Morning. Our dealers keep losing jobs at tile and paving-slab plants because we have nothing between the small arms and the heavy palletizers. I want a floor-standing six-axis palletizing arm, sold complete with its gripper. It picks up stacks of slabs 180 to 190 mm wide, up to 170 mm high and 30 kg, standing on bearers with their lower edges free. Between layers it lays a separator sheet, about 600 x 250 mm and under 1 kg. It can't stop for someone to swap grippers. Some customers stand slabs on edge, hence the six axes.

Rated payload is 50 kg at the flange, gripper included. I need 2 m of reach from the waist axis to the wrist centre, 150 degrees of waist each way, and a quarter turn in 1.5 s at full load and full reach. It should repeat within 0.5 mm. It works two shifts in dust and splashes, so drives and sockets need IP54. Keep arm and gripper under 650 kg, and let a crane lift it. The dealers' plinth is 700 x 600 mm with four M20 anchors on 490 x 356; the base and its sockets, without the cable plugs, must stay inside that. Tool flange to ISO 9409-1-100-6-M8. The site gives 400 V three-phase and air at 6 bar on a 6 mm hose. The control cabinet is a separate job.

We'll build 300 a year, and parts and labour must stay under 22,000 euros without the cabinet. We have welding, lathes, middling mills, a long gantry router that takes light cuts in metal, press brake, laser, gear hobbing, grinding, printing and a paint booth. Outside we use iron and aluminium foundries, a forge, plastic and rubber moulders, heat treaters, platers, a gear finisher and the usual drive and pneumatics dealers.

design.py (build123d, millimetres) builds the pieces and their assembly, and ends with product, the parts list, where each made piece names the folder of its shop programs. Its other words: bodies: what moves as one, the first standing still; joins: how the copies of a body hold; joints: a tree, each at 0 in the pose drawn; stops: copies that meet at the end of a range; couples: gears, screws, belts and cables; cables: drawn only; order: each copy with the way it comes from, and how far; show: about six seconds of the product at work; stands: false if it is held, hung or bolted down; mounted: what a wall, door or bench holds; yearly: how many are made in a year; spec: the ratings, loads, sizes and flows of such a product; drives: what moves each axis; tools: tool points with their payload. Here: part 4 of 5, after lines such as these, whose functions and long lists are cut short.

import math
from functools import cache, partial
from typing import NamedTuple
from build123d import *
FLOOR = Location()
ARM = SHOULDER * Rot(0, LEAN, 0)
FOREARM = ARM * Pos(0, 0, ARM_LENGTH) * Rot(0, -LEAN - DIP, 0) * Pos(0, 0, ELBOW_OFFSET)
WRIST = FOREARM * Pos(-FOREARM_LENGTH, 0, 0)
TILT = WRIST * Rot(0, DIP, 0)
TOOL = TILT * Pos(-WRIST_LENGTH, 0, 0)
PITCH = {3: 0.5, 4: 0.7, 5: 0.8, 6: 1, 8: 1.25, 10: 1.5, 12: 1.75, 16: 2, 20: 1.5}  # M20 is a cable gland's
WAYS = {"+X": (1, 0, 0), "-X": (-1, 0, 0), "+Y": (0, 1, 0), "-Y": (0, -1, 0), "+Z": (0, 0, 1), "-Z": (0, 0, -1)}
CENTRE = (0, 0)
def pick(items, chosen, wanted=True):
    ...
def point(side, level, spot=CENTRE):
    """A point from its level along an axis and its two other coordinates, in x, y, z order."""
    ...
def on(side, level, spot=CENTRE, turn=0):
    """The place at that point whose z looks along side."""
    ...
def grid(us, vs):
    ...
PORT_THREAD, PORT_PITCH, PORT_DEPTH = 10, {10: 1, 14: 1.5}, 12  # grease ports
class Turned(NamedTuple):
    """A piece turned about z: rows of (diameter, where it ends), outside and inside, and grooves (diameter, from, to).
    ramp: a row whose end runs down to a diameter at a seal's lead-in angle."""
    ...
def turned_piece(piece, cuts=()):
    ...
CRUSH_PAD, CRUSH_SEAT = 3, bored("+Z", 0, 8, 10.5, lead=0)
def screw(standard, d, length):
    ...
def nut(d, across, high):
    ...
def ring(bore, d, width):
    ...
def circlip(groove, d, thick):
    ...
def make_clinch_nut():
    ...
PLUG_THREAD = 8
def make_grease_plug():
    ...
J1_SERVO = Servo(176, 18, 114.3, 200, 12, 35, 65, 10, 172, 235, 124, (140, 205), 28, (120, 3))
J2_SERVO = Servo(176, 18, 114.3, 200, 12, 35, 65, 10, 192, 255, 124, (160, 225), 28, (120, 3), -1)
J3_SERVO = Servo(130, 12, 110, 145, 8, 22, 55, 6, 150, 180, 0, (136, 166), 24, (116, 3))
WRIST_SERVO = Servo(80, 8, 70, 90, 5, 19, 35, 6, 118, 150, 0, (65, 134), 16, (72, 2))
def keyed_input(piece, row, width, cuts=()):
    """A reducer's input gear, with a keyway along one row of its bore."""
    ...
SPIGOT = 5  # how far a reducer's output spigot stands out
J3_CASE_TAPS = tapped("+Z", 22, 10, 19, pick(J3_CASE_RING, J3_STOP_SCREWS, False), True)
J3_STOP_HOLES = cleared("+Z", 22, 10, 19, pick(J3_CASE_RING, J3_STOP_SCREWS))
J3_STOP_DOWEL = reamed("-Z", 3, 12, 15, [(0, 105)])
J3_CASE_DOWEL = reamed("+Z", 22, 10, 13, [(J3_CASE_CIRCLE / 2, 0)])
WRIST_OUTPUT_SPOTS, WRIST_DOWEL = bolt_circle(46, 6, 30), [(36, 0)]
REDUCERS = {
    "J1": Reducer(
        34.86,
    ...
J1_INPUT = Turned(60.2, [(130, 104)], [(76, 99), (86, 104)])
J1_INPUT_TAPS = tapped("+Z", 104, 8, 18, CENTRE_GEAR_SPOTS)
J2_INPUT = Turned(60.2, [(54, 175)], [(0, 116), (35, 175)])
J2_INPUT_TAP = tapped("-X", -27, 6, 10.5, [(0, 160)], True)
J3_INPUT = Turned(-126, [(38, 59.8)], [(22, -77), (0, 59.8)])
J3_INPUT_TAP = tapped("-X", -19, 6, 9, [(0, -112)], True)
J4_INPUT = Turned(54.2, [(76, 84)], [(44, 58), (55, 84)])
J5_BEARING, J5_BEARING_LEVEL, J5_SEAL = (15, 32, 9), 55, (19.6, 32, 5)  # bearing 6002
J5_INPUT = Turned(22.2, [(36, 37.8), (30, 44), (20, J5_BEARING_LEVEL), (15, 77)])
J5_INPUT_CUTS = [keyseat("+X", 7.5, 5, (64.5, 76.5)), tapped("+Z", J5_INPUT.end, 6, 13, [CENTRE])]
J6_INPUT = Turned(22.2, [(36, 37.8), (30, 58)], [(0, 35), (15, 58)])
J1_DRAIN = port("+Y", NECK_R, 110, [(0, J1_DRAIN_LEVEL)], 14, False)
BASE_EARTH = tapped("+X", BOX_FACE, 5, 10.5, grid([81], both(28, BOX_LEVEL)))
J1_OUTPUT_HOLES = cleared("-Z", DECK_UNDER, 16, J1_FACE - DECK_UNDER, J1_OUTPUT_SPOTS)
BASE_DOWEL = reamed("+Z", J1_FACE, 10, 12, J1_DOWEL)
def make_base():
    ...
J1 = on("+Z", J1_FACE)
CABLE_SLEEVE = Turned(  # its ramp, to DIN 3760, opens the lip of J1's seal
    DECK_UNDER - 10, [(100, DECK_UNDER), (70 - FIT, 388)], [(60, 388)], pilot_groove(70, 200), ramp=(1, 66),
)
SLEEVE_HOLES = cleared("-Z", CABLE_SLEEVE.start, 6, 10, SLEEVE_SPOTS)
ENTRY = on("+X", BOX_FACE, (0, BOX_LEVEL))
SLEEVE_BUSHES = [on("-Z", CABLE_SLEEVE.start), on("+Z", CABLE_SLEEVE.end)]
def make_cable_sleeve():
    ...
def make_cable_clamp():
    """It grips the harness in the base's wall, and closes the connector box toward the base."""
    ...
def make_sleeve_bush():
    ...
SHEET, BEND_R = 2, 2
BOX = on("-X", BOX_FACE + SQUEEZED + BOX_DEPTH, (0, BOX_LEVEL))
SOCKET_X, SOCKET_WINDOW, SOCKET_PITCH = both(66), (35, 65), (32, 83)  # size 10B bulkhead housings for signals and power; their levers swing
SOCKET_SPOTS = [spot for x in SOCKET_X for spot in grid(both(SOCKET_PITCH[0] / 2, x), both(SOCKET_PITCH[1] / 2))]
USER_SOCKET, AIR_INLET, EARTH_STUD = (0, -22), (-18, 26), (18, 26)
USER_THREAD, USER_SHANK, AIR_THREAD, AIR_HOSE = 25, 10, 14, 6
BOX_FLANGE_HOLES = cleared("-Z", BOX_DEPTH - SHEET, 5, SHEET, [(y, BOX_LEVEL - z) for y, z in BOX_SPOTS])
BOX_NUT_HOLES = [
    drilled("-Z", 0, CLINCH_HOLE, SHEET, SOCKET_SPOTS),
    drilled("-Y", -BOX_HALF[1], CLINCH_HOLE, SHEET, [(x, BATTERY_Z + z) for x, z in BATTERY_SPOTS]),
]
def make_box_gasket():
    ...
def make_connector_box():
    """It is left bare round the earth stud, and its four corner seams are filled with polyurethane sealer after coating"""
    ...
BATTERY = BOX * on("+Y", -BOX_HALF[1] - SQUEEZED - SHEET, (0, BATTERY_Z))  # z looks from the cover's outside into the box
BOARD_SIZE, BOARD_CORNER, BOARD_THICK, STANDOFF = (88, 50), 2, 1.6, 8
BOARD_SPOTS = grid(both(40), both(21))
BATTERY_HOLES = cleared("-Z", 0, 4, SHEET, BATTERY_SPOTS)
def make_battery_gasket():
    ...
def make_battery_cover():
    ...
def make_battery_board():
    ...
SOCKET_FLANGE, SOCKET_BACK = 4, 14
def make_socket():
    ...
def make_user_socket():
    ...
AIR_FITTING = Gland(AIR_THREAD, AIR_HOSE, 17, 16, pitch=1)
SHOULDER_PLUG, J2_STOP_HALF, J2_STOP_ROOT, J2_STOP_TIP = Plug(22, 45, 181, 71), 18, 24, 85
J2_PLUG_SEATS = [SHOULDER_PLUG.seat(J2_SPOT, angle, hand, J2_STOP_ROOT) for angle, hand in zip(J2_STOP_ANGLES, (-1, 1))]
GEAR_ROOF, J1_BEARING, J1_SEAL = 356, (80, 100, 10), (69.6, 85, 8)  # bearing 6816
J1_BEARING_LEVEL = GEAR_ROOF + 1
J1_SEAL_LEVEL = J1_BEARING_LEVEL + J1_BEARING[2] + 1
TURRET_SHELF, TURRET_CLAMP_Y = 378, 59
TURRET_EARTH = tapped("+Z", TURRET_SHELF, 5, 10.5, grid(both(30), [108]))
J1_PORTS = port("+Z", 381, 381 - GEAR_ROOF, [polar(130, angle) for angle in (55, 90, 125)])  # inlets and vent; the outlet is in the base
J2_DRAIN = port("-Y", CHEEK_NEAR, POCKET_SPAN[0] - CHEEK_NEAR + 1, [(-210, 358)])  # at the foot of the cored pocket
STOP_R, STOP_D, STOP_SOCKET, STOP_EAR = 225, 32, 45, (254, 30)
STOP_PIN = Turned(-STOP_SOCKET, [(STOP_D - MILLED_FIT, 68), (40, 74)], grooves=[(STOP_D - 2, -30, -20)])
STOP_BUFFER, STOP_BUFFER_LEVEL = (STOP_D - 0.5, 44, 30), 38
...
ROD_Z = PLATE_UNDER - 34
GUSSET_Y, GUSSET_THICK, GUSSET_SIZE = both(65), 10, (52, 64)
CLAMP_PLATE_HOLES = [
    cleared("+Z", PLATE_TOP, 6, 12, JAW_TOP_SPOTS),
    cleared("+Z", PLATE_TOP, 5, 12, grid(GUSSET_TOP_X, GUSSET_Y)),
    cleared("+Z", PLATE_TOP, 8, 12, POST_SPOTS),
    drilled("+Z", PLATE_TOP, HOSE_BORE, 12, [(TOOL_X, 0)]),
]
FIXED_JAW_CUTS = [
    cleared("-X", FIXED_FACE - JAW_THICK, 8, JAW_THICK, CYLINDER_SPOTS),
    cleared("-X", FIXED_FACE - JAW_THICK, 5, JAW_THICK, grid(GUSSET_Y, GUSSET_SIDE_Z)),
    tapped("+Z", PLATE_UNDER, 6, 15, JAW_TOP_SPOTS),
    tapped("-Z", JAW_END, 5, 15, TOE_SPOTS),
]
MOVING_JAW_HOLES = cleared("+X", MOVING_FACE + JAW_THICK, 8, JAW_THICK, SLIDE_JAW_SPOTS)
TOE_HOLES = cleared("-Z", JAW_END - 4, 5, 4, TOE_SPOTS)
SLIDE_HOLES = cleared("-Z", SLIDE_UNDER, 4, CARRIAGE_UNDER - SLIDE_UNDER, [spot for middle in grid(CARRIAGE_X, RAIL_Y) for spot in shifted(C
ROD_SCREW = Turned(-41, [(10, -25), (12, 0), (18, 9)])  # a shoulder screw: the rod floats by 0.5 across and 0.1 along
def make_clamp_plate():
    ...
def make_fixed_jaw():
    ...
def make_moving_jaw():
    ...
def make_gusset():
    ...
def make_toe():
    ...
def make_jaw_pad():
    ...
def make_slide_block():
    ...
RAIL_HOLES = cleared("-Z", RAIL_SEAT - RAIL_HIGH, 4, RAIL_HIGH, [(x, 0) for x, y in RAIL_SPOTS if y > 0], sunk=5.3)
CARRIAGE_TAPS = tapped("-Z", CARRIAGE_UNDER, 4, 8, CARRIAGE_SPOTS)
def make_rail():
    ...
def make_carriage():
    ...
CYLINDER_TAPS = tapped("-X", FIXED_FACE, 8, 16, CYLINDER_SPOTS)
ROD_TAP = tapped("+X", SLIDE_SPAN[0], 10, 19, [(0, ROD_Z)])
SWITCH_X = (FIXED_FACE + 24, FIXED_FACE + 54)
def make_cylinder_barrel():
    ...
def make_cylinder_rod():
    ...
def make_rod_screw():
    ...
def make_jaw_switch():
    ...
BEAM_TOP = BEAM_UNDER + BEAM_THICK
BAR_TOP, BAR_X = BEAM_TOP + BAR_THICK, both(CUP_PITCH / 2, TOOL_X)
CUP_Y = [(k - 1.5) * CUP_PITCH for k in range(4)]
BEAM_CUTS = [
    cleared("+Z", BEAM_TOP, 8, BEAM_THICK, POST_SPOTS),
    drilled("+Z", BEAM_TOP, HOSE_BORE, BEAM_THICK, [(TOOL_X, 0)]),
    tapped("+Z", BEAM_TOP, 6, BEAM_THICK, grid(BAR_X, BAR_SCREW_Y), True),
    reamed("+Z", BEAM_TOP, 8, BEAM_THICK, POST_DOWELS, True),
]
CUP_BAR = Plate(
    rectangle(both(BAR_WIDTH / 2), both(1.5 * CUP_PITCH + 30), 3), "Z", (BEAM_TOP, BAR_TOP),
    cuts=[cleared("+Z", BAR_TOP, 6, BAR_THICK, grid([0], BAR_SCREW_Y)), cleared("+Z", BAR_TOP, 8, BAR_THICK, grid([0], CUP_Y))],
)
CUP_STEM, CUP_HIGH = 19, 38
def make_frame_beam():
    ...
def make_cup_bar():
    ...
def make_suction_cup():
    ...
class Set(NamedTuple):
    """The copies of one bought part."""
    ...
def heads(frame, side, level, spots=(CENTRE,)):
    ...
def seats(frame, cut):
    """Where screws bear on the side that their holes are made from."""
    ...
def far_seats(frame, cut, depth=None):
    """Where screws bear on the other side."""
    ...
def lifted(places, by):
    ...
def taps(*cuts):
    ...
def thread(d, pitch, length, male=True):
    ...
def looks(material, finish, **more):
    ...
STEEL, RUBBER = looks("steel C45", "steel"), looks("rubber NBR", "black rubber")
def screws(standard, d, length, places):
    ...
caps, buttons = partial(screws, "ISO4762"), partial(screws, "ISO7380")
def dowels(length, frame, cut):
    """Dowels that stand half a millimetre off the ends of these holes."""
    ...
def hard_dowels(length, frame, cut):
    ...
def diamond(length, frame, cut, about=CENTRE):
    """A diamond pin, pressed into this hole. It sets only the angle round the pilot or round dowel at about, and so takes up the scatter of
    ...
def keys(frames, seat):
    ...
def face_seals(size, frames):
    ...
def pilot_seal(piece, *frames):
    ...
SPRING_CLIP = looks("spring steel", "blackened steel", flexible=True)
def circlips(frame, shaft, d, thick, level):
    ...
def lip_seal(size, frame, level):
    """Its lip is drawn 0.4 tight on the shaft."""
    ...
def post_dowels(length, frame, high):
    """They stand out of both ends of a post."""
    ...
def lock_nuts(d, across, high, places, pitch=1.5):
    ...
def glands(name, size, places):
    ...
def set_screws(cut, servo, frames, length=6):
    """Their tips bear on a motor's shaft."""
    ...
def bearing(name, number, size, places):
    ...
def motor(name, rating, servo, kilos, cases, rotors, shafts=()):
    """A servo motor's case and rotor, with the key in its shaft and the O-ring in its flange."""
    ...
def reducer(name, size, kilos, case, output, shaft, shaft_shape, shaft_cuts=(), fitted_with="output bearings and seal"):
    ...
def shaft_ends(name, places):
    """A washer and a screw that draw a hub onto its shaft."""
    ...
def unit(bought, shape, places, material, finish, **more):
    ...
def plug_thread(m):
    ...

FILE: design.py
def taper_plugs(m, places):
    return unit(f"taper plug DIN 906 M{m}x{PORT_PITCH[m]}", partial(screw, "DIN906", m, PLUG_THREAD), places, "mild steel S235", "zinc steel", threads=plug_thread(m))


J1_CASE_SEATS = seats(J1, REDUCERS["J1"].case_cuts[0])
EARTH_SEATS = [place for frame, cut in ((FLOOR, BASE_EARTH), (FLOOR, TURRET_EARTH), (ARM, ARM_EARTH), (FOREARM, ELBOW_EARTH)) for place in seats(frame, cut)]
LUG, SERRATED, STUD_LUG, STUD_SERRATED = (5.3, 10, 1), (5.3, 10, 0.6), (6.4, 12, 1), (6.4, 11, 0.7)
STUD_INSIDE, STUD_OUTSIDE = BOX * on("+Z", SHEET, EARTH_STUD), BOX * on("-Z", 0, EARTH_STUD)
STOP_ENDS = [J2_PLUG_SEATS, [FOREARM * seat for seat in J3_PLUG_SEATS]]
CLAMP_POST, FRAME_POST = TOOL * Pos(TOOL_X, 0, PLATE_TOP), TOOL * Pos(TOOL_X, 0, BLOCK_HALF[1])
BELTS = [WRIST * on(side, 0) for side in ("+Y", "-Y")]
IDLERS = [frame * Pos(*idler_spot(apex)) for frame, apex in zip(BELTS, (BEND_APEX, TWIST_APEX))]
IDLER, STEADY = "flat belt idler 32 x 21 with sealed bearing and eccentric hub", "rubber-mounted sintered bronze steady bush 15 x 29 x 20"
WRIST_MOTORS, WRIST_ROTORS = list(MOTORS.values()), list(ROTORS.values())
HARNESS_CLAMPS = [on("+Z", TURRET_SHELF, (0, TURRET_CLAMP_Y)), FOREARM * on("+Y", ELBOW_PAD, ELBOW_CLAMP_SPOT, 90)]
MITRES = [*CROSS_SHAFTS, ALONG_WRIST * Pos(0, 0, TWIST_APEX)]
PULLEYS = [*CROSS_SHAFTS[:3], WRIST * on("+Y", 0)]
INPUT_HUB = (J5_FACE + J5_BEARING_LEVEL + J5_BEARING[2], J5_FACE + J5_INPUT.end + 0.5)
WRIST_COVERS = [WRIST, WRIST * Rot(180, 0, 0)]
GUIDE = FOREARM * Pos(GUIDE_X[0], 0, 0)
GUIDE_SEATS, GUIDE_WASHER = seats(GUIDE, GUIDE_HOLE) + heads(FOREARM, "+Z", GUIDE_LEVEL, [(GUIDE_X[1], 0)]), (6.4, 12, 1.6)
J6_CASE_SEATS = far_seats(J6, REDUCERS["wrist"].case_cuts[0])
HARNESS_SPOTS = [CENTRE, HARNESS_EXIT]
RAILS = [TOOL * Pos(0, y, 0) for y in RAIL_Y]
BARS = [TOOL * Pos(x, 0, 0) for x in BAR_X]
TOES = [TOOL, TOOL * Pos(2 * TOOL_X, 0, 0) * Rot(0, 0, 180)]  # under the fixed and the moving jaw
CUP_SPOTS = grid(BAR_X, CUP_Y)
CYLINDER = "compact cylinder ISO 21287 bore 50 stroke 30 with two 24 V reed switches"
RAIL = "profile rail guide size 15 x 160 with two carriages"
PLUGS = [seats(frame, cut) for frame, cut in ((FLOOR, J2_PORTS), (FOREARM, J3_PORTS), (FOREARM, PLATE_PORT), (WRIST, WRIST_PORT), (WRIST, WRIST_DRAIN))]
TAPER_PLUGS = [seats(frame, cut) for frame, cuts in ((FLOOR, (J1_PORTS, J2_DRAIN)), (FOREARM, [J4_PORT]), (FOREARM * J4_DRAIN, [J4_PORT]), (TILT, TILT_PORTS)) for cut in cuts]

# Cap screws are class 12.9. The earth screws have serrated washers, and the other screws go in with threadlocker. The flat joints of the
# grease rooms in elbow, forearm and wrist take liquid gasket, as do both faces of the gripper's adapter, and the shafts' bearings have seals of their own
BOUGHT = {
    # Connector box
    "Box screw": caps(5, 16, seats(BOX, BOX_FLANGE_HOLES)),
    **{
        f"{name} socket": unit(
            f"keyed bulkhead connector size 10B with a single lever, {poles}", make_socket, [BOX * on("+Z", 0, (x, 0), 180 * (x < 0))],
            "aluminium A380", "grey paint", grams=220,
        )
        for name, poles, x in zip(("Signal", "Power"), ("42 poles 10 A 250 V", "three modules of 3 poles 40 A and 4 poles 10 A 400 V"), SOCKET_X)
    },
    "Box nut": Set("CLINCH M4", partial(make_clinch_nut), [place for cut in BOX_NUT_HOLES for place in far_seats(BOX, cut)]),
    "Socket screw": caps(4, 10, heads(BOX, "-Z", -SOCKET_FLANGE, SOCKET_SPOTS)),
    "User socket": unit(
        "keyed 17-pole panel socket M23, 24 V", make_user_socket, heads(BOX, "-Z", 0, [USER_SOCKET]), "zinc", "nickel", threads=thread(USER_THREAD, 1.5, -USER_SHANK),
    ),
    "User socket nut": lock_nuts(USER_THREAD, 30, 5, heads(BOX, "+Z", SHEET, [USER_SOCKET])),
    "Air inlet": glands(f"push-in bulkhead union M14x1 for {AIR_HOSE} mm hose", AIR_FITTING, heads(BOX, "-Z", 0, [AIR_INLET])),
    "Air inlet nut": lock_nuts(AIR_THREAD, AIR_FITTING.across, 4, heads(BOX, "+Z", SHEET, [AIR_INLET]), AIR_FITTING.pitch),
    "Stud lug": Set("ring terminal M6", partial(ring, *STUD_LUG), [STUD_INSIDE], looks("copper", "tin")),
    "Stud washer": unit("serrated lock washer DIN 6798 A M6", partial(ring, *STUD_SERRATED), [STUD_INSIDE * Pos(0, 0, STUD_LUG[2]), STUD_OUTSIDE], "spring steel", "zinc steel"),
    "Earth stud": caps(6, 25, lifted([STUD_INSIDE], STUD_LUG[2] + STUD_SERRATED[2])),
    "Earth nut": Set("ISO4032 M6", partial(nut, 6, 10, 5.2), [STUD_OUTSIDE * Pos(0, 0, STUD_SERRATED[2] + 5.2 * k) for k in range(2)]),  # the cabinet's earth goes between them
    "Standoff": Set(f"STANDOFF M3x{STANDOFF}", partial(ring, 3, 4.2, STANDOFF), heads(BATTERY, "+Z", 0, BOARD_SPOTS)),
    "Board screw": buttons(3, 6, heads(BATTERY, "+Z", STANDOFF + BOARD_THICK, BOARD_SPOTS)),
    "Battery cover screw": buttons(4, 10, seats(BATTERY, BATTERY_HOLES)),
    # J1
    **reducer("Waist", "J1", (18, 34.5, 3.1), J1, J1, J1, partial(turned_piece, J1_INPUT, [J1_INPUT_TAPS]), [J1_INPUT_TAPS]),
    "Waist pilot seal": pilot_seal(REDUCERS["J1"].case, J1),
    "Waist face seal": face_seals(REDUCERS["J1"].face_seal, [J1]),
    "Waist dowel": diamond(24, FLOOR, BASE_DOWEL),
    "Waist output screw": caps(16, 55, seats(FLOOR, J1_OUTPUT_HOLES)),
    "Waist case screw": caps(12, 50, J1_CASE_SEATS),
    "Stop buffer": unit("polyurethane bush 32 x 44 x 30, 90 Shore A", partial(ring, *STOP_BUFFER), lifted([STOP], STOP_BUFFER_LEVEL), "TPU", "black rubber"),
    "Stop screw": screws("ISO4026", 8, 12, heads(FLOOR, "+X", STOP_R + STOP_PIN.grooves[0][0] / 2 + 12, STOP_TAP.spots)),
    "Sleeve seal": pilot_seal(CABLE_SLEEVE, FLOOR),
    "Sleeve screw": caps(6, 20, seats(FLOOR, SLEEVE_HOLES)),
    "Cable clamp": unit("split rubber cable entry plate 132 x 88 with strain relief, IP54", make_cable_clamp, [ENTRY], "rubber NBR", "black rubber"),
    "Sleeve bush": unit("open rubber grommet for a 60 bore", make_sleeve_bush, SLEEVE_BUSHES, "rubber NBR", "black rubber"),
    "Centre gear screw": caps(8, 35, seats(FLOOR, CENTRE_GEAR_HOLES)),
    **bearing("Centre gear bearing", 6816, J1_BEARING, lifted([FLOOR], J1_BEARING_LEVEL)),
    "Sleeve lip seal": lip_seal(J1_SEAL, FLOOR, J1_SEAL_LEVEL),
    **motor("Waist", "3 kW 19 Nm", J1_SERVO, 20, [J1_MOTOR], [J1_ROTOR]),
    "Waist draw screw": caps(12, 40, seats(J1_ROTOR, J1_PINION.cuts[1])),
    "Waist motor screw": caps(12, 40, heads(J1_MOTOR, "+Z", J1_SERVO.thick, J1_SERVO.bolts())),
    "Harness clamp": unit("split cable clamp block, rubber-lined, for 30, 2 x 10 and 2 x 6", make_harness_clamp, HARNESS_CLAMPS, "PA6-GF30", "black plastic"),
    "Harness clamp screw": caps(6, 70, [place for frame in HARNESS_CLAMPS for place in seats(frame, CLAMP_HOLES)]),
    "Earth lug": Set("ring terminal M5", partial(ring, *LUG), EARTH_SEATS, looks("copper", "tin")),
    "Earth washer": unit("serrated lock washer DIN 6798 A M5", partial(ring, *SERRATED), lifted(EARTH_SEATS, LUG[2]), "spring steel", "zinc steel"),
    "Earth screw": caps(5, 10, lifted(EARTH_SEATS, LUG[2] + SERRATED[2])),
    "Taper plug": taper_plugs(PORT_THREAD, sum(TAPER_PLUGS, [])),
    "Drain plug": taper_plugs(J1_DRAIN.d, seats(FLOOR, J1_DRAIN)),
    "Grease plug": unit("sealing plug DIN 908 M10x1", make_grease_plug, sum(PLUGS, []), "mild steel S235", "zinc steel", threads=plug_thread(PORT_THREAD)),
    # J2
    **reducer("Shoulder", "J2", (14, 28.5, 1.5), J2, J2_OUTPUT, J2, partial(keyed_input, J2_INPUT, 1, J2_SERVO.key, [J2_INPUT_TAP]), [J2_INPUT_TAP]),
    "Shoulder set screw": set_screws(J2_INPUT_TAP, J2_SERVO, [J2], 8),
    "Shoulder pilot seal": pilot_seal(REDUCERS["J2"].case, J2),
    "Shoulder face seal": face_seals(REDUCERS["J2"].face_seal, [J2_OUTPUT]),
    "Shoulder dowel": diamond(24, ARM, ARM_DOWEL),
    "Shoulder case screw": caps(12, 50, seats(J2, REDUCERS["J2"].case_cuts[0])),

    "Stop pad": unit(
        f"rubber buffer disc 19 x {CRUSH_PAD}", partial(ring, 0, 19, CRUSH_PAD),
        lifted(STOP_ENDS[0], SHOULDER_PLUG.length) + lifted(STOP_ENDS[1], ELBOW_PLUG.length), "rubber NBR", "black rubber",
    ),
    "Shoulder output screw": caps(16, 55, far_seats(ARM, J2_OUTPUT_HOLES)),
    **motor("Shoulder", "4 kW 25.5 Nm", J2_SERVO, 22, [J2_MOTOR], [J2_ROTOR]),
    "Shoulder motor screw": caps(12, 40, heads(J2_MOTOR, "+Z", J2_SERVO.thick, J2_SERVO.bolts())),
    "Cover screw": buttons(5, 10, heads(ARM, "+Y", COVER_TOP, COVER_SPOTS)),
    "Harness gland": glands("cable gland M40x1.5 with a split insert for a bundle of 30", HARNESS_GLAND, heads(ARM, "+Y", COVER_TOP, HARNESS_SPOTS)),
    "Harness nut": lock_nuts(HARNESS_GLAND.thread, 46, 6, heads(ARM, "-Y", ARM_LAND, HARNESS_SPOTS)),
    # J3
    **reducer("Elbow", "J3", (7, 8.7, 1.3), J3_CASE, J3, J3, partial(keyed_input, J3_INPUT, 0, J3_SERVO.key, [J3_INPUT_TAP]), [J3_INPUT_TAP]),
    "Elbow set screw": set_screws(J3_INPUT_TAP, J3_SERVO, [J3]),
    "Elbow pilot seal": pilot_seal(REDUCERS["J3"].case, J3_CASE),
    "Elbow face seal": face_seals(REDUCERS["J3"].face_seal, [J3]),
    "Elbow dowel": diamond(20, FOREARM, J3_DOWEL, J3_SPOT),
    "Elbow case dowel": diamond(24, J3_CASE, J3_CASE_DOWEL),
    "Elbow case screw": caps(10, 70, heads(J3_CASE, "+Z", J3_CASE_SEAT - J3_FACE, J3_CASE_TAPS.spots)),
    "Elbow output screw": caps(10, 90, seats(J3, REDUCERS["J3"].output_cuts[0])),
    "Elbow stop screw": caps(10, 100, heads(J3_CASE, "+Z", J3_CASE_SEAT - J3_FACE, J3_STOP_HOLES.spots)),
    "Elbow stop dowel": hard_dowels(36, J3_CASE, J3_STOP_DOWEL),
    "Crown screw": caps(8, 12, seats(FOREARM, CROWN_TAPS)),
    **motor("Elbow", "2.3 kW 15 Nm", J3_SERVO, 12, [J3_MOTOR], [J3_MOTOR]),
    "Elbow motor screw": caps(8, 30, heads(J3_MOTOR, "+Z", J3_SERVO.thick, J3_SERVO.bolts())),
    # J4 and the three wrist motors
    **reducer(
        "Roll", "J4", (3.8, 7.2, 0.5), J4, J4, J4, partial(keyed_input, J4_INPUT, 1, 5),
        fitted_with="seal, a keyway of 5, and crossed roller output bearing for a tilting moment of 2,400 N m (4,800 momentary)",
    ),
    "Roll lip seal": lip_seal(J4_SEAL, J4, 1 - SPIGOT),
    "Roll pilot seal": pilot_seal(REDUCERS["J4"].case, J4),
    "Roll case screw": caps(8, 40, seats(J4, REDUCERS["J4"].case_cuts[0])),
    "Roll output screw": caps(10, 40, far_seats(ALONG, HUB_HOLES)),
    "Roll dowel": diamond(20, ALONG, HUB_DOWELS[0]),
    "Roll sleeve key": keys([ALONG], ROLL_SLEEVE_CUTS[0]),
    "Roll wheel key": keys([ALONG], ROLL_SLEEVE_CUTS[1]),
    **bearing("Roll sleeve bearing", 6911, J4_BEARING, lifted([ALONG], J4_BEARING_LEVEL)),
    "Roll bearing circlip": Set(
        "circlip DIN 472 80x2.5", partial(circlip, 73, J4_CLIP_GROOVE.d, 2.5), lifted([ALONG], J4_BEARING_LEVEL + J4_BEARING[2]), SPRING_CLIP,
    ),
    "Roll wheel circlip": circlips(ALONG, ROLL_SLEEVE, 55, 2, WHEELS["J4"].span[1]),
    "Plate dowel": dowels(20, FOREARM, PLATE_DOWEL_HOLES._replace(spots=PLATE_DOWELS[:1])),
    "Plate diamond pin": diamond(20, FOREARM, PLATE_DOWEL_HOLES._replace(spots=PLATE_DOWELS[1:]), PLATE_DOWELS[0]),
    "Plate screw": caps(6, 30, seats(FOREARM, PLATE_HOLES)),
    **motor("Wrist", "1 kW 3.18 Nm", WRIST_SERVO, 3.5, WRIST_MOTORS, WRIST_ROTORS),
    "Wrist draw screw": caps(6, 25, [place for name in ("J4", "J5") for place in seats(ROTORS[name], PINIONS[name].cuts[1])]),
    "Wrist set screw": set_screws(PINIONS["J6"].cuts[0], WRIST_SERVO, [ROTORS["J6"]]),
    "Wrist motor screw": caps(5, 16, heads(FOREARM, "+X", MOTOR_FACE + WRIST_SERVO.thick, motor_bolts(False))),
    "Long motor screw": caps(5, 35, heads(FOREARM, "+X", MOTOR_FACE + WRIST_SERVO.thick, motor_bolts(True))),
    # Forearm and its shafts
    "Hub dowel": dowels(20, ALONG, HUB_DOWELS[1]),
    "Tube rear screw": caps(8, 30, far_seats(FOREARM, TUBE_REAR_HOLES, REAR_FLANGE[1])),
    "Tube front screw": caps(8, 30, far_seats(FOREARM, TUBE_FRONT_HOLES, FRONT_FLANGE[1])),
    "Wrist dowel": dowels(20, WRIST, WRIST_DOWEL_HOLE),
    "Guide washer": Set("ISO7089 M6", partial(ring, *GUIDE_WASHER), GUIDE_SEATS),
    "Guide screw": caps(6, 20, lifted(GUIDE_SEATS[:1], GUIDE_WASHER[2])),
    "Boss screw": caps(6, 10, lifted(GUIDE_SEATS[1:], GUIDE_WASHER[2])),
    "Guide gland": glands("strain relief gland M20x1.5 with a split insert for 10", GUIDE_GLAND, seats(GUIDE, GUIDE_TAP)),
    "Bracket screw": buttons(6, 14, seats(WRIST, BRACKET_HOLES)),
    "Hose eye": unit(
        f"polished swivel hose eye {HOSE_EYE_BORE} with M6 stud", make_hose_eye, seats(WRIST, HOSE_EYE_HOLE), "stainless steel 304", "steel",
        threads=thread(6, PITCH[6], -HOSE_EYE_STUD),
    ),
    "Hose eye nut": Set("ISO4032 M6", partial(nut, 6, 10, 5.2), far_seats(WRIST, HOSE_EYE_HOLE)),
    **bearing("Rear stub bearing", 6806, STUB_BEARING, lifted([ALONG], STUB_BEARING_LEVEL)),
    **bearing("Front stub bearing", 6306, INPUT_BEARING, lifted([ALONG_WRIST], INPUT_BEARING_LEVEL)),
    **bearing("Twist shaft bearing", 6802, SHAFT_BEARING, [ALONG_WRIST * Pos(0, 0, BEND_NOSE), ALONG * Pos(0, 0, STUB_END - SHAFT_BEARING[2])]),
    "Bend wheel key": keys([ALONG], REAR_STUB_SEAT),
    "Bend wheel circlip": circlips(ALONG, REAR_STUB, 30, 1.5, WHEELS["J5"].span[1]),
    "Twist wheel key": keys([ALONG], TWIST_SEATS[1]),
    **shaft_ends("Twist wheel", heads(ALONG, "+Z", TWIST_SHAFT.end)),
    "Twist shim": Set("shim ring DIN 988 15x21x1", partial(ring, *TWIST_SHIM), [ALONG * Pos(0, 0, z) for z in (TWIST_GEAR - TWIST_SHIM[2], WHEELS["J6"].span[1])], STEEL),
    **bearing("Nose bearing", 6902, NOSE_BEARING, lifted([ALONG_WRIST], NOSE_BEARING_LEVEL)),
    "Nose post dowel": dowels(14, WRIST, NOSE_DOWEL_HOLE),
    "Nose post screw": caps(5, 16, seats(NOSE, NOSE_HOLES)),
    "Steady mount": Set(STEADY, partial(turned_piece, Turned(STEADY_SPAN[0], [(BEND_TUBE_BORE + 0.6, STEADY_SPAN[1])], [(STEADY_D, STEADY_SPAN[1])])), [ALONG], RUBBER),
    "Steady bush": unit(
        STEADY, partial(turned_piece, Turned(STEADY_SPAN[0], [(STEADY_D, STEADY_SPAN[1])], [(TWIST_SHAFT_D + 0.08, STEADY_SPAN[1])])), [ALONG], "sintered bronze", "brass",
    ),
    "Bend mitre gear": Set(
        "hardened mitre gear module 2, 30 teeth, finished to bore 30 with a keyway of 5 in the hub only", partial(mitre_gear, 30, 42, BEND_KEYWAY),
        lifted([ALONG_WRIST], BEND_APEX), STEEL,
    ),
    "Bend mitre key": keys([ALONG_WRIST], FRONT_STUB_SEAT),
    "Bend mitre circlip": circlips(ALONG_WRIST, FRONT_STUB, 30, 1.5, BEND_APEX + MITRE_FRONT - 1.5),
    # Wrist: the four cross shafts drive J5, drive J6, lie on the bend axis and enter the J6 reducer
    "Mitre gear": Set("hardened mitre gear module 2, 30 teeth, bore 15", partial(mitre_gear, 15, 36), MITRES, STEEL),
    "Mitre key": keys(MITRES, CROSS_SEATS[0]),
    **shaft_ends("Mitre", [frame * on("-Z", MITRE_FRONT) for frame in CROSS_SHAFTS]),
    "Cross shaft circlip": circlips(CROSS_SHAFTS[3], CROSS_SHAFT, 15, 1, CARTRIDGE_END),
    **bearing("Mitre bearing", 6202, CROSS_BEARING, lifted(CARTRIDGES, CROSS_BEARING_LEVELS[0])),
    **bearing("Pulley bearing", 6202, CROSS_BEARING, lifted(CARTRIDGES, CROSS_BEARING_LEVELS[1])),
    "Cartridge screw": caps(5, 16, [place for frame in CARTRIDGES for place in seats(frame, CARTRIDGE_HOLES)]),
    "Pulley": unit("toothed pulley 40-5GT-20, bore 15", partial(pulley, CARTRIDGE_END, PULLEY_END), PULLEYS[:3], "aluminium 7075-T6", "aluminium"),
    "Pulley key": keys(CROSS_SHAFTS, CROSS_SEATS[1]),
    "Input pulley": unit("toothed pulley 40-5GT-20, bore 15, recessed 46", partial(pulley, *INPUT_HUB, INPUT_PULLEY_BELL), PULLEYS[3:], "steel C45", "steel"),
    "Input pulley key": keys([J5], J5_INPUT_CUTS[0]),
    **shaft_ends("Pulley", lifted(PULLEYS[:3], PULLEY_END) + lifted(PULLEYS[3:], INPUT_HUB[1])),
    "Bend belt": Set("toothed belt 710-5GT-20", partial(belt, BEND_APEX), BELTS[:1], looks("rubber CR", "black rubber")),
    "Twist belt": Set("toothed belt 570-5GT-20", partial(belt, TWIST_APEX), BELTS[1:], looks("rubber CR", "black rubber")),
    "Idler hub": Set(IDLER, partial(make_idler_hub), IDLERS, STEEL),
    "Idler roller": Set(IDLER, partial(ring, IDLER_HUB + 0.2, IDLER_D, 21), lifted(IDLERS, BELT_SPAN[0] - BELT_PLAY), STEEL),
    "Idler screw": buttons(6, 35, [frame * Pos(IDLER_THROW, 0, IDLER_TOP - IDLER_SUNK) for frame in IDLERS]),
    "Wrist cover screw": caps(4, 25, [place for frame in WRIST_COVERS for place in seats(frame, WRIST_COVER_HOLES)]),
    **reducer("Bend", "wrist", (1.6, 2, 0.2), J5, J5_OUTPUT, J5, partial(turned_piece, J5_INPUT, J5_INPUT_CUTS), J5_INPUT_CUTS),
    "Wrist pilot seal": pilot_seal(REDUCERS["wrist"].case, J5, J6),
    **bearing("Input bearing", 6002, J5_BEARING, lifted([J5], J5_BEARING_LEVEL)),
    "Input lip seal": lip_seal(J5_SEAL, J5, J5_BEARING_LEVEL - J5_SEAL[2] - 0.3),
    "Input cover plug": buttons(6, 6, seats(J5, J5_PORTS)),
    "Bend case screw": buttons(5, 30, seats(J5, INPUT_COVER_HOLES)),
    "Bend output screw": caps(8, 25, heads(TILT, "-Y", TILT_FLOOR, WRIST_OUTPUT_SPOTS)),
    "Bend dowel": diamond(14, TILT, TILT_DOWEL),
    **bearing("Bend bearing", 6913, BEND_BEARING, lifted(CARTRIDGES[2:3], CARTRIDGE_END - BEND_BEARING[2])),
    "Bearing cap screw": buttons(5, 12, seats(BELTS[1], CAP_CUTS[0])),
    **reducer("Twist", "wrist", (1.6, 2, 0.2), J6, J6, J6 * Rot(0, 0, -180 / MITRE_TEETH), partial(keyed_input, J6_INPUT, 1, 5)),
    "Twist case screw": caps(5, 25, pick(J6_CASE_SEATS, TAB_SCREWS, False)),
    "Tab screw": caps(5, 30, seats(TILT, TAB_HOLES)),
    "Hose bush": unit(
        f"flared cable bush M{BUSH_THREAD}x1.5, bore {BUSH_BORE}", make_hose_bush, seats(TILT, HOSE_TAB.holes[0]), "acetal (POM)", "black plastic",
        threads=thread(BUSH_THREAD, 1.5, BUSH_SPAN[0]),
    ),
    "Hose bush nut": lock_nuts(BUSH_THREAD, 30, 4, far_seats(TILT, HOSE_TAB.holes[0])),
    "Twist dowel": diamond(16, ON_TOOL, FLANGE_DOWELS[0]),
    "Flange screw": caps(8, 25, seats(ON_TOOL, FLANGE_HOLES)),
    # Gripper
    "Tool dowel": diamond(35, ON_TOOL, FLANGE_DOWELS[1]),
    "Tool screw": caps(8, 50, far_seats(TOOL, BLOCK_HOLES)),
    "Tool line gland": unit(
        f"keyed right-angle plug and panel socket M16x1.5 for a {AIR_HOSE} mm hose and 8 poles 24 V", make_tool_line_gland, heads(TOOL, "+Y", BLOCK_HALF[0], [HOSE_ENTRY]),
        "PA6", "black plastic", threads=thread(HOSE_GLAND.thread, 1.5, -HOSE_GLAND.shank),
    ),
    "Tool line nut": lock_nuts(HOSE_GLAND.thread, 19, 5, heads(TOOL, "-Y", BLOCK_POCKET[0], [HOSE_ENTRY])),
    "Exhaust union": glands(f"push-in bulkhead union M14x1 for {AIR_HOSE} mm hose", AIR_FITTING, heads(TOOL, "-Y", -BLOCK_HALF[0], [HOSE_ENTRY])),
    "Exhaust nut": lock_nuts(AIR_THREAD, AIR_FITTING.across, 4, heads(TOOL, "+Y", -BLOCK_POCKET[0], [HOSE_ENTRY]), AIR_FITTING.pitch),
    "Exhaust silencer": unit(
        f"silencer with a plug-in stem of {AIR_HOSE}", partial(turned_piece, SILENCER), heads(TOOL, "-Y", -BLOCK_HALF[0] - AIR_FITTING.high, [HOSE_ENTRY]),
        "sintered bronze", "brass",
    ),
    "Jaw line seal": unit(
        "split rubber insert 18 x 14 for two hoses of 4 and two leads of 2.5", partial(hose_seal, JAW_LINES), [TOOL * Pos(TOOL_X, 0, -BLOCK_POCKET[1])],
        "rubber NBR", "black rubber",
    ),
    "Cup line seal": unit("split rubber insert 18 x 14 for four hoses of 4", partial(hose_seal, CUP_LINES), [FRAME_POST], "rubber NBR", "black rubber"),
    "Valve terminal": unit(
        "valve terminal 24 V 3 W: 5/2 valve with check valves, 2/2 valve for the vacuum ejector, ejector and pressure switch", make_valve_terminal, [TOOL],
        "aluminium 6061-T6", "aluminium", grams=220, threads=taps(VALVE_TAPS),
    ),
    "Lid screw": buttons(4, 12, heads(TOOL, "-X", LID_OUTSIDE, LID_SPOTS)),
    "Valve screw": buttons(4, 12, heads(TOOL, "-X", LID_OUTSIDE, VALVE_SPOTS)),
    "Clamp post screw": caps(8, 70, far_seats(TOOL, CLAMP_PLATE_HOLES[2])),
    "Clamp post dowel": post_dowels(60, CLAMP_POST, CLAMP_POST_HIGH),
    "Fixed jaw screw": caps(6, 25, seats(TOOL, CLAMP_PLATE_HOLES[0])),
    "Gusset top screw": caps(5, 25, seats(TOOL, CLAMP_PLATE_HOLES[1])),
    "Gusset side screw": caps(5, 25, seats(TOOL, FIXED_JAW_CUTS[1])),
    "Toe screw": buttons(5, 16, [place for toe in TOES for place in seats(toe, TOE_HOLES)]),
    "Rail": unit(RAIL, make_rail, RAILS, "steel C45", "steel"),
    "Carriage": unit(RAIL, make_carriage, [rail * Pos(x, 0, 0) for rail in RAILS for x in CARRIAGE_X], "steel C45", "steel", grams=130, threads=taps(CARRIAGE_TAPS)),
    "Rail screw": caps(4, 20, [place for rail in RAILS for place in seats(rail, RAIL_HOLES)]),
    "Carriage screw": caps(4, 30, seats(TOOL, SLIDE_HOLES)),
    "Cylinder barrel": unit(CYLINDER, make_cylinder_barrel, [TOOL], "aluminium 6063-T6", "aluminium", grams=560, threads=taps(CYLINDER_TAPS)),
    "Cylinder rod": unit(CYLINDER, make_cylinder_rod, [TOOL], "stainless steel 304", "steel", grams=260, threads=taps(ROD_TAP)),
    "Jaw switch": unit(CYLINDER, make_jaw_switch, [TOOL * Pos(x, 0, 0) for x in SWITCH_X], "PA6", "black plastic"),
    "Cylinder screw": caps(8, 25, seats(TOOL, FIXED_JAW_CUTS[0])),
    "Rod screw": unit(
        "shoulder screw ISO 7379 12x25 M10", make_rod_screw, heads(TOOL, "+X", SLIDE_SPAN[0] - ROD_SCREW.outside[0][1], [(0, ROD_Z)]), "alloy steel 42CrMo4", "blackened steel",
        threads=[{"male": True, "d": 10, "pitch": PITCH[10], "from": [0, 0, ROD_SCREW.outside[0][1]], "to": [0, 0, ROD_SCREW.start]}],
    ),
    "Moving jaw screw": caps(8, 30, seats(TOOL, MOVING_JAW_HOLES)),
    "Frame post screw": caps(8, 45, seats(TOOL, BEAM_CUTS[0])),
    "Frame post dowel": post_dowels(40, FRAME_POST, FRAME_POST_HIGH),
    "Cup bar screw": caps(6, 20, [place for bar in BARS for place in seats(bar, CUP_BAR.cuts[0])]),
    "Suction cup": unit(  # the lip is rubber
        "suction cup 20 on a sprung M8 stem with two hose ports", make_suction_cup, heads(TOOL, "+Z", BAR_TOP, CUP_SPOTS), "brass C360", "#6d6b66 paint",
        grams=20, threads=thread(8, PITCH[8], -CUP_STEM),
    ),
    "Cup nut": Set("ISO4032 M8", partial(nut, 8, 13, 6.8), heads(TOOL, "-Z", BEAM_TOP, CUP_SPOTS)),
}


def fitted(name):
    part = BOUGHT[name].shape()
    return [place * part for place in BOUGHT[name].places]


if __name__ == "__main__":
    assembly = Compound(children=[
        FLOOR * make_base(),  # Base-1
        FLOOR * make_cable_sleeve(),  # Cable sleeve-1
        BOX * make_connector_box(),  # Connector box-1
        BATTERY * make_battery_cover(),  # Battery cover-1
        BATTERY * Pos(0, 0, STANDOFF) * make_battery_board(),  # Battery board-1
        ENTRY * make_box_gasket(),  # Box gasket-1
        BATTERY * make_battery_gasket(),  # Battery gasket-1
        TOOL * make_lid_gasket(),  # Lid gasket-1
        STOP * make_stop_pin(),  # Stop pin-1
        J3_CASE * make_elbow_stop(),  # Elbow stop-1
        *[place * make_shoulder_plug() for place in STOP_ENDS[0]],  # Shoulder plug
        *[place * make_elbow_plug() for place in STOP_ENDS[1]],  # Elbow plug
        FLOOR * make_turret(),  # Turret-1
        FLOOR * make_centre_gear(),  # Centre gear-1
        J1_ROTOR * make_waist_pinion(),  # Waist pinion-1
        ARM * make_lower_arm(),  # Lower arm-1
        ARM * make_hub_cover(),  # Hub cover-1
        ARM_HEAD * make_head_cover(),  # Head cover-1
        ARM * Pos(0, 0, HARNESS_EXIT[1]) * make_arm_cover(),  # Arm cover-1
        FOREARM * make_elbow_housing(),  # Elbow housing-1
        FOREARM * make_motor_plate(),  # Motor plate-1
        ALONG * make_roll_sleeve(),  # Roll sleeve-1
        ALONG * make_roll_wheel(),  # Roll wheel-1
        ALONG * make_bend_wheel(),  # Bend wheel-1
        ALONG * make_twist_wheel(),  # Twist wheel-1
        ROTORS["J4"] * make_roll_pinion(),  # Roll pinion-1
        ROTORS["J5"] * make_bend_pinion(),  # Bend pinion-1
        ROTORS["J6"] * make_twist_pinion(),  # Twist pinion-1
        ALONG * make_forearm_hub(),  # Forearm hub-1
        FOREARM * make_forearm_tube(),  # Forearm tube-1
        GUIDE * make_hose_guide(),  # Hose guide-1
        ALONG_WRIST * make_front_stub(),  # Front stub-1
        ALONG * make_bend_tube(),  # Bend tube-1
        ALONG * make_rear_stub(),  # Rear stub-1
        ALONG * make_twist_shaft(),  # Twist shaft-1
        ALONG_WRIST * make_twist_spacer(),  # Twist spacer-1
        WRIST * make_wrist_housing(),  # Wrist housing-1
        NOSE * make_nose_post(),  # Nose post-1
        J5 * make_input_cover(),  # Input cover-1
        BELTS[1] * make_bearing_cap(),  # Bearing cap-1
        *[place * make_wrist_cover() for place in WRIST_COVERS],  # Wrist cover
        *[place * make_cartridge() for place in CARTRIDGES],  # Cartridge
        *[place * make_cross_shaft() for place in CROSS_SHAFTS],  # Cross shaft
        WRIST * make_hose_bracket(),  # Hose bracket-1
        TILT * make_tilting_body(),  # Tilting body-1
        TILT * make_hose_tab(),  # Hose tab-1
        ON_TOOL * make_tool_flange(),  # Tool flange-1
        ON_TOOL * make_adapter(),  # Adapter-1
        TOOL * make_tool_block(),  # Tool block-1
        TOOL * make_block_lid(),  # Block lid-1

        CLAMP_POST * make_clamp_post(),  # Clamp post-1
        TOOL * make_clamp_plate(),  # Clamp plate-1
        TOOL * make_fixed_jaw(),  # Fixed jaw-1
        *[TOOL * Pos(0, y, 0) * make_gusset() for y in GUSSET_Y],  # Gusset
        *[place * make_toe() for place in TOES],  # Toe
        TOOL * make_slide_block(),  # Slide block-1
        TOOL * make_moving_jaw(),  # Moving jaw-1
        *[TOOL * Pos(x, 0, 0) * make_jaw_pad() for x in (FIXED_FACE, MOVING_FACE - PAD_THICK)],  # Jaw pad
        FRAME_POST * make_frame_post(),  # Frame post-1
        TOOL * make_frame_beam(),  # Frame beam-1
        *[place * make_cup_bar() for place in BARS],  # Cup bar
        *fitted("Box screw"),  # Box screw
        *fitted("Signal socket"),  # Signal socket
        *fitted("Power socket"),  # Power socket
        *fitted("Box nut"),  # Box nut
        *fitted("Socket screw"),  # Socket screw
        *fitted("User socket"),  # User socket
        *fitted("User socket nut"),  # User socket nut
        *fitted("Air inlet"),  # Air inlet
        *fitted("Air inlet nut"),  # Air inlet nut
        *fitted("Stud lug"),  # Stud lug
        *fitted("Stud washer"),  # Stud washer
        *fitted("Earth stud"),  # Earth stud
        *fitted("Earth nut"),  # Earth nut
        *fitted("Standoff"),  # Standoff
        *fitted("Board screw"),  # Board screw
        *fitted("Battery cover screw"),  # Battery cover screw
        *fitted("Waist reducer case"),  # Waist reducer case
        *fitted("Waist reducer output"),  # Waist reducer output
        *fitted("Waist reducer input"),  # Waist reducer input
        *fitted("Waist pilot seal"),  # Waist pilot seal
        *fitted("Waist face seal"),  # Waist face seal
        *fitted("Waist dowel"),  # Waist dowel
        *fitted("Waist output screw"),  # Waist output screw
        *fitted("Waist case screw"),  # Waist case screw
        *fitted("Stop buffer"),  # Stop buffer
        *fitted("Stop screw"),  # Stop screw
        *fitted("Sleeve seal"),  # Sleeve seal
        *fitted("Sleeve screw"),  # Sleeve screw
        *fitted("Cable clamp"),  # Cable clamp
        *fitted("Sleeve bush"),  # Sleeve bush
        *fitted("Centre gear screw"),  # Centre gear screw
        *fitted("Centre gear bearing inner ring"),  # Centre gear bearing inner ring
        *fitted("Centre gear bearing outer ring"),  # Centre gear bearing outer ring
        *fitted("Sleeve lip seal"),  # Sleeve lip seal
        *fitted("Waist motor"),  # Waist motor
        *fitted("Waist rotor"),  # Waist rotor
        *fitted("Waist motor key"),  # Waist motor key
        *fitted("Waist motor seal"),  # Waist motor seal
        *fitted("Waist draw screw"),  # Waist draw screw
        *fitted("Waist motor screw"),  # Waist motor screw
        *fitted("Harness clamp"),  # Harness clamp
        *fitted("Harness clamp screw"),  # Harness clamp screw
        *fitted("Earth lug"),  # Earth lug
        *fitted("Earth washer"),  # Earth washer
        *fitted("Earth screw"),  # Earth screw
        *fitted("Taper plug"),  # Taper plug
        *fitted("Drain plug"),  # Drain plug
        *fitted("Grease plug"),  # Grease plug
        *fitted("Shoulder reducer case"),  # Shoulder reducer case
        *fitted("Shoulder reducer output"),  # Shoulder reducer output
        *fitted("Shoulder reducer input"),  # Shoulder reducer input
        *fitted("Shoulder set screw"),  # Shoulder set screw
        *fitted("Shoulder pilot seal"),  # Shoulder pilot seal
        *fitted("Shoulder face seal"),  # Shoulder face seal
        *fitted("Shoulder dowel"),  # Shoulder dowel
        *fitted("Shoulder case screw"),  # Shoulder case screw
        *fitted("Stop pad"),  # Stop pad
        *fitted("Shoulder output screw"),  # Shoulder output screw
        *fitted("Shoulder motor"),  # Shoulder motor
        *fitted("Shoulder rotor"),  # Shoulder rotor
        *fitted("Shoulder motor key"),  # Shoulder motor key
        *fitted("Shoulder motor seal"),  # Shoulder motor seal
        *fitted("Shoulder motor screw"),  # Shoulder motor screw
        *fitted("Cover screw"),  # Cover screw
        *fitted("Harness gland"),  # Harness gland
        *fitted("Harness nut"),  # Harness nut
        *fitted("Elbow reducer case"),  # Elbow reducer case
        *fitted("Elbow reducer output"),  # Elbow reducer output
        *fitted("Elbow reducer input"),  # Elbow reducer input
        *fitted("Elbow set screw"),  # Elbow set screw
        *fitted("Elbow pilot seal"),  # Elbow pilot seal
        *fitted("Elbow face seal"),  # Elbow face seal
        *fitted("Elbow dowel"),  # Elbow dowel
        *fitted("Elbow case dowel"),  # Elbow case dowel
        *fitted("Elbow case screw"),  # Elbow case screw
        *fitted("Elbow output screw"),  # Elbow output screw
        *fitted("Elbow stop screw"),  # Elbow stop screw
        *fitted("Elbow stop dowel"),  # Elbow stop dowel
        *fitted("Crown screw"),  # Crown screw
        *fitted("Elbow motor"),  # Elbow motor
        *fitted("Elbow rotor"),  # Elbow rotor
        *fitted("Elbow motor key"),  # Elbow motor key
        *fitted("Elbow motor seal"),  # Elbow motor seal
        *fitted("Elbow motor screw"),  # Elbow motor screw
        *fitted("Roll reducer case"),  # Roll reducer case
        *fitted("Roll reducer output"),  # Roll reducer output
        *fitted("Roll reducer input"),  # Roll reducer input
        *fitted("Roll lip seal"),  # Roll lip seal
        *fitted("Roll pilot seal"),  # Roll pilot seal
        *fitted("Roll case screw"),  # Roll case screw
        *fitted("Roll output screw"),  # Roll output screw
        *fitted("Roll dowel"),  # Roll dowel
        *fitted("Roll sleeve key"),  # Roll sleeve key
        *fitted("Roll wheel key"),  # Roll wheel key
        *fitted("Roll sleeve bearing inner ring"),  # Roll sleeve bearing inner ring
        *fitted("Roll sleeve bearing outer ring"),  # Roll sleeve bearing outer ring
        *fitted("Roll bearing circlip"),  # Roll bearing circlip
        *fitted("Roll wheel circlip"),  # Roll wheel circlip
        *fitted("Plate dowel"),  # Plate dowel
        *fitted("Plate diamond pin"),  # Plate diamond pin
        *fitted("Plate screw"),  # Plate screw
        *fitted("Wrist motor"),  # Wrist motor
        *fitted("Wrist rotor"),  # Wrist rotor
        *fitted("Wrist motor key"),  # Wrist motor key
        *fitted("Wrist motor seal"),  # Wrist motor seal
        *fitted("Wrist draw screw"),  # Wrist draw screw
        *fitted("Wrist set screw"),  # Wrist set screw
        *fitted("Wrist motor screw"),  # Wrist motor screw
        *fitted("Long motor screw"),  # Long motor screw
        *fitted("Hub dowel"),  # Hub dowel
        *fitted("Tube rear screw"),  # Tube rear screw
        *fitted("Tube front screw"),  # Tube front screw
        *fitted("Wrist dowel"),  # Wrist dowel
        *fitted("Guide washer"),  # Guide washer
        *fitted("Guide screw"),  # Guide screw
        *fitted("Boss screw"),  # Boss screw
        *fitted("Guide gland"),  # Guide gland
        *fitted("Bracket screw"),  # Bracket screw
        *fitted("Hose eye"),  # Hose eye
        *fitted("Hose eye nut"),  # Hose eye nut
        *fitted("Rear stub bearing inner ring"),  # Rear stub bearing inner ring
        *fitted("Rear stub bearing outer ring"),  # Rear stub bearing outer ring
        *fitted("Front stub bearing inner ring"),  # Front stub bearing inner ring
        *fitted("Front stub bearing outer ring"),  # Front stub bearing outer ring
        *fitted("Twist shaft bearing inner ring"),  # Twist shaft bearing inner ring
        *fitted("Twist shaft bearing outer ring"),  # Twist shaft bearing outer ring
        *fitted("Bend wheel key"),  # Bend wheel key
        *fitted("Bend wheel circlip"),  # Bend wheel circlip
        *fitted("Twist wheel key"),  # Twist wheel key
        *fitted("Twist wheel washer"),  # Twist wheel washer
        *fitted("Twist wheel screw"),  # Twist wheel screw
        *fitted("Twist shim"),  # Twist shim
        *fitted("Nose bearing inner ring"),  # Nose bearing inner ring
        *fitted("Nose bearing outer ring"),  # Nose bearing outer ring
        *fitted("Nose post dowel"),  # Nose post dowel
        *fitted("Nose post screw"),  # Nose post screw
        *fitted("Steady mount"),  # Steady mount
        *fitted("Steady bush"),  # Steady bush
        *fitted("Bend mitre gear"),  # Bend mitre gear
        *fitted("Bend mitre key"),  # Bend mitre key
        *fitted("Bend mitre circlip"),  # Bend mitre circlip
        *fitted("Mitre gear"),  # Mitre gear
        *fitted("Mitre key"),  # Mitre key
        *fitted("Mitre washer"),  # Mitre washer
        *fitted("Mitre screw"),  # Mitre screw
        *fitted("Cross shaft circlip"),  # Cross shaft circlip
        *fitted("Mitre bearing inner ring"),  # Mitre bearing inner ring
        *fitted("Mitre bearing outer ring"),  # Mitre bearing outer ring
        *fitted("Pulley bearing inner ring"),  # Pulley bearing inner ring
        *fitted("Pulley bearing outer ring"),  # Pulley bearing outer ring
        *fitted("Cartridge screw"),  # Cartridge screw
        *fitted("Pulley"),  # Pulley
        *fitted("Pulley key"),  # Pulley key
        *fitted("Input pulley"),  # Input pulley
        *fitted("Input pulley key"),  # Input pulley key
        *fitted("Pulley washer"),  # Pulley washer
        *fitted("Pulley screw"),  # Pulley screw
        *fitted("Bend belt"),  # Bend belt
        *fitted("Twist belt"),  # Twist belt
        *fitted("Idler hub"),  # Idler hub
        *fitted("Idler roller"),  # Idler roller
        *fitted("Idler screw"),  # Idler screw
        *fitted("Wrist cover screw"),  # Wrist cover screw
        *fitted("Bend reducer case"),  # Bend reducer case
        *fitted("Bend reducer output"),  # Bend reducer output
        *fitted("Bend reducer input"),  # Bend reducer input
        *fitted("Wrist pilot seal"),  # Wrist pilot seal
        *fitted("Input bearing inner ring"),  # Input bearing inner ring
        *fitted("Input bearing outer ring"),  # Input bearing outer ring
        *fitted("Input lip seal"),  # Input lip seal
        *fitted("Input cover plug"),  # Input cover plug
        *fitted("Bend case screw"),  # Bend case screw
        *fitted("Bend output screw"),  # Bend output screw
        *fitted("Bend dowel"),  # Bend dowel
        *fitted("Bend bearing inner ring"),  # Bend bearing inner ring
        *fitted("Bend bearing outer ring"),  # Bend bearing outer ring
        *fitted("Bearing cap screw"),  # Bearing cap screw
        *fitted("Twist reducer case"),  # Twist reducer case
        *fitted("Twist reducer output"),  # Twist reducer output
        *fitted("Twist reducer input"),  # Twist reducer input
        *fitted("Twist case screw"),  # Twist case screw
        *fitted("Tab screw"),  # Tab screw
        *fitted("Hose bush"),  # Hose bush
        *fitted("Hose bush nut"),  # Hose bush nut
        *fitted("Twist dowel"),  # Twist dowel
        *fitted("Flange screw"),  # Flange screw
        *fitted("Tool dowel"),  # Tool dowel
        *fitted("Tool screw"),  # Tool screw
        *fitted("Tool line gland"),  # Tool line gland
        *fitted("Tool line nut"),  # Tool line nut
        *fitted("Exhaust union"),  # Exhaust union
        *fitted("Exhaust nut"),  # Exhaust nut
        *fitted("Exhaust silencer"),  # Exhaust silencer
        *fitted("Jaw line seal"),  # Jaw line seal
        *fitted("Cup line seal"),  # Cup line seal
        *fitted("Valve terminal"),  # Valve terminal
        *fitted("Lid screw"),  # Lid screw
        *fitted("Valve screw"),  # Valve screw
        *fitted("Clamp post screw"),  # Clamp post screw
        *fitted("Clamp post dowel"),  # Clamp post dowel
        *fitted("Fixed jaw screw"),  # Fixed jaw screw
        *fitted("Gusset top screw"),  # Gusset top screw
        *fitted("Gusset side screw"),  # Gusset side screw
        *fitted("Toe screw"),  # Toe screw
        *fitted("Rail"),  # Rail
        *fitted("Carriage"),  # Carriage
        *fitted("Rail screw"),  # Rail screw
        *fitted("Carriage screw"),  # Carriage screw
        *fitted("Cylinder barrel"),  # Cylinder barrel
        *fitted("Cylinder rod"),  # Cylinder rod
        *fitted("Jaw switch"),  # Jaw switch
        *fitted("Cylinder screw"),  # Cylinder screw
        *fitted("Rod screw"),  # Rod screw
        *fitted("Moving jaw screw"),  # Moving jaw screw
        *fitted("Frame post screw"),  # Frame post screw
        *fitted("Frame post dowel"),  # Frame post dowel
        *fitted("Cup bar screw"),  # Cup bar screw
        *fitted("Suction cup"),  # Suction cup
        *fitted("Cup nut"),  # Cup nut
    ])

# ---------------------------------------------------------------- The product
YELLOW, DARK, GRIPPER_GREY, JAW_GREY = "#d9a90f paint", "#2b2b2d paint", "#8a877c paint", "#56554f paint"
# Elbow housing, forearm tube and wrist housing are treated to T6 before machining: solution at 540 C, hot water quench, aged at 155 C
IRON, CAST_ALLOY, ALLOY, SHEET_ALLOY, GEAR_STEEL = "ductile iron", "aluminium A356", "aluminium 6061-T6", "aluminium 5052-H32", "case-hardening steel 16MnCr5"
MADE = {  # material, finish, count
    "Base": (IRON, DARK, 1),
    "Cable sleeve": ("steel C45", "steel", 1),
    "Connector box": ("steel DC01", DARK, 1),
    "Battery cover": ("steel DC01", DARK, 1),
    "Battery board": ("FR4", "green plastic", 1),
    **{f"{name} gasket": ("rubber EPDM", "black rubber", 1) for name in ("Box", "Battery", "Lid")},
    "Stop pin": ("structural steel S355", "zinc steel", 1),
    **{f"{name} plug": ("aluminium 1050-H14", "aluminium", 2) for name in ("Shoulder", "Elbow")},
    "Elbow stop": ("structural steel S355", "blackened steel", 1),
    "Turret": (IRON, YELLOW, 1),
    "Centre gear": (GEAR_STEEL, "steel", 1),
    "Waist pinion": (GEAR_STEEL, "steel", 1),
    "Lower arm": (IRON, YELLOW, 1),
    "Hub cover": (SHEET_ALLOY, YELLOW, 1),
    "Head cover": (SHEET_ALLOY, YELLOW, 1),
    "Arm cover": (SHEET_ALLOY, YELLOW, 1),
    "Elbow housing": (CAST_ALLOY, YELLOW, 1),
    "Motor plate": (ALLOY, YELLOW, 1),
    "Roll sleeve": ("steel C45", "steel", 1),
    **{f"{axis} {gear}": (GEAR_STEEL, "steel", 1) for axis in ("Roll", "Bend", "Twist") for gear in ("wheel", "pinion")},
    "Forearm hub": (ALLOY, YELLOW, 1),
    "Forearm tube": (CAST_ALLOY, YELLOW, 1),
    "Hose guide": (ALLOY, YELLOW, 1),
    **{name: (SHEET_ALLOY, YELLOW, 1) for name in ("Hose bracket", "Hose tab")},
    **{name: ("structural steel S355", "steel", 1) for name in ("Front stub", "Rear stub")},
    **{name: ("steel C45", "steel", 1) for name in ("Bend tube", "Twist shaft")},
    "Twist spacer": ("free-cutting steel 11SMnPb30", "steel", 1),
    "Wrist housing": (CAST_ALLOY, YELLOW, 1),
    "Wrist cover": (CAST_ALLOY, YELLOW, 2),
    **{name: ("steel C45", "steel", 1) for name in ("Nose post", "Input cover", "Bearing cap")},
    "Cartridge": ("steel C45", "steel", 4),
    "Cross shaft": ("steel C45", "steel", 4),
    "Tilting body": (IRON, YELLOW, 1),
    "Tool flange": ("steel C45", "steel", 1),
    "Adapter": (ALLOY, "aluminium", 1),
    **{name: (ALLOY, GRIPPER_GREY, 1) for name in ("Tool block", "Block lid", "Clamp post", "Frame post", "Clamp plate", "Frame beam")},
    **{name: (ALLOY, JAW_GREY, 1) for name in ("Fixed jaw", "Moving jaw", "Slide block")},
    "Gusset": (ALLOY, JAW_GREY, 2),
    "Toe": ("stainless steel 304", "steel", 2),
    "Jaw pad": ("rubber NBR", "black rubber", 2),
    "Cup bar": (ALLOY, JAW_GREY, 2),
}


def copies(listed):
    """Copies from names set off by commas: a piece stands for all its copies, and * for its inner and outer ring or its case, output and input."""
    found = []
    for name in listed.split(", "):
        if "*" in name:
            found += [copy for part in (("inner ring", "outer ring") if "bearing" in name else ("case", "output", "input")) for copy in copies(name.replace("*", part))]
        elif name in MADE or name in BOUGHT:
            found += [f"{name}-{k + 1}" for k in range(MADE[name][2] if name in MADE else len(BOUGHT[name].places))]
        else:
            found.append(name)
    return found


def nth(k, listed):
    return ", ".join(f"{name}-{k}" for name in listed.split(", "))


def some(name, first, last):
    return ", ".join(f"{name}-{k}" for k in range(first, last + 1))


def at(frame, *xyz):
    return [round(v, 3) for v in (frame * Pos(*xyz)).position]


def way(frame, side):
    return [round(v, 6) for v in ((frame * Pos(*WAYS.get(side, side))).position - frame.position).normalized()]


def hinge(name, parent, moves, frame, side="+Z", level=0, limits=None):
    joint = {"name": name, "type": "hinge", "on": parent, "moves": moves, "at": at(frame, *point(side, level)), "axis": way(frame, side)}
    return {**joint, "range": list(limits)} if limits else joint


def spinning(name, parent, frame, level=0):
    return hinge(name, parent, name, frame, "+Z", level)


def geared(follows, drive, ratio, follower, driver):
    return {"follows": follows, "drive": drive, "ratio": ratio, "between": [follower, driver]}


def reduced(follows, drive, name, size):
    return {**geared(follows, drive, REDUCERS[size].ratio, f"{name} reducer input-1", f"{name} reducer output-1"), "unit": True}


def spur_ratio(name):
    return REAR_STAGES[name][0] / REAR_STAGES[name][1]


def drive(joint, name, k, rated, peak, speed, **more):
    return {"joint": joint, "by": [f"{name} motor-{k}", f"{name} rotor-{k}"], "rated": rated, "peak": peak, "speed": speed, "brake": True, **more}


def first(listed):
    return {"put": copies(listed)}


def put(frame, side, travel, *steps):
    """One step after the other, all from the same side."""
    return [{"put": copies(listed), "from": way(frame, side), "travel": travel} for listed in steps]


def group(name, start, *steps):
    return {"group": name, "steps": [first(start), *steps]}


def bent(frame, listed, *moves):
    """A step whose way out is several straight moves (side, travel)."""
    return {"put": copies(listed), "path": [[travel * v for v in way(frame, side)] for side, travel in moves]}


def motor_group(name, k, frame, gear, draw_screw=None):
    return group(
        f"{name.lower()} motor {k}", nth(k, f"{name} motor, {name} rotor"),
        *put(frame, "-Z", 90, f"{name} motor seal-{k}"),
        *put(frame, "+X", 120, f"{name} motor key-{k}"),
        *put(frame, "-Z", 90, gear),
        *(put(frame, "-Z", 90, draw_screw) if draw_screw else put(frame, "-X", 120, f"{name} set screw")),
    )


def fit_plugs(name, k):
    return [step for n, end in enumerate(STOP_ENDS[k], 1) for step in put(end, "+Z", 20, f"{name} plug-{n}", f"Stop pad-{2 * k + n}")]


def earthing(first, last):
    """Lugs, washers and screws, one after the other."""
    return [some(f"Earth {part}", first, last) for part in ("lug", "washer", "screw")]


def cartridge_group(k):
    frame = CROSS_SHAFTS[k - 1]
    return group(
        f"cartridge {k}", f"Cross shaft-{k}",
        *put(frame, "-Z", 60, f"Mitre bearing *-{k}"),
        *put(frame, "+Z", 100, f"Cartridge-{k}", f"Pulley bearing *-{k}", *["Cross shaft circlip"] * (k == 4)),
        *put(frame, "+X", 60, nth(k, "Mitre key, Pulley key")),
        *put(frame, "-Z", 50, f"Mitre gear-{k}", f"Mitre washer-{k}", f"Mitre screw-{k}"),
    )


def fit_cartridge(k):
    return [cartridge_group(k), *put(CARTRIDGES[k - 1], "+Z", 130, f"@cartridge {k}", some("Cartridge screw", 4 * k - 3, 4 * k))]


def fit_pulley(k):
    return put(PULLEYS[k - 1], "+Z", 50, f"Pulley-{k}" if k < 4 else "Input pulley", f"Pulley washer-{k}", f"Pulley screw-{k}")


SHAFT_PARTS = "Cross shaft, Mitre gear, Mitre key, Mitre washer, Mitre screw, Mitre bearing inner ring, Pulley bearing inner ring, Pulley key"
PULLEY_PARTS = "Pulley, Pulley washer, Pulley screw"
CARTRIDGE_PARTS = "Cartridge, Mitre bearing outer ring, Pulley bearing outer ring"
ROTOR_PARTS = "Wrist rotor, Wrist motor key"
BODIES = {
    "base": ["Base"],
    "turret": [
        "Turret, Waist reducer case, Waist pilot seal, Waist case screw, Stop pin, Stop buffer, Stop screw, Centre gear bearing outer ring, Sleeve lip seal",
        "Waist motor, Waist motor seal, Waist motor screw, Harness clamp-1", some("Harness clamp screw", 1, 2), some("Taper plug", 1, 4), some("Grease plug", 1, 2),
        "Shoulder reducer case, Shoulder pilot seal, Shoulder case screw, Shoulder motor, Shoulder motor seal, Shoulder motor screw",
        "Shoulder plug", some("Stop pad", 1, 2), *earthing(3, 4),
    ],
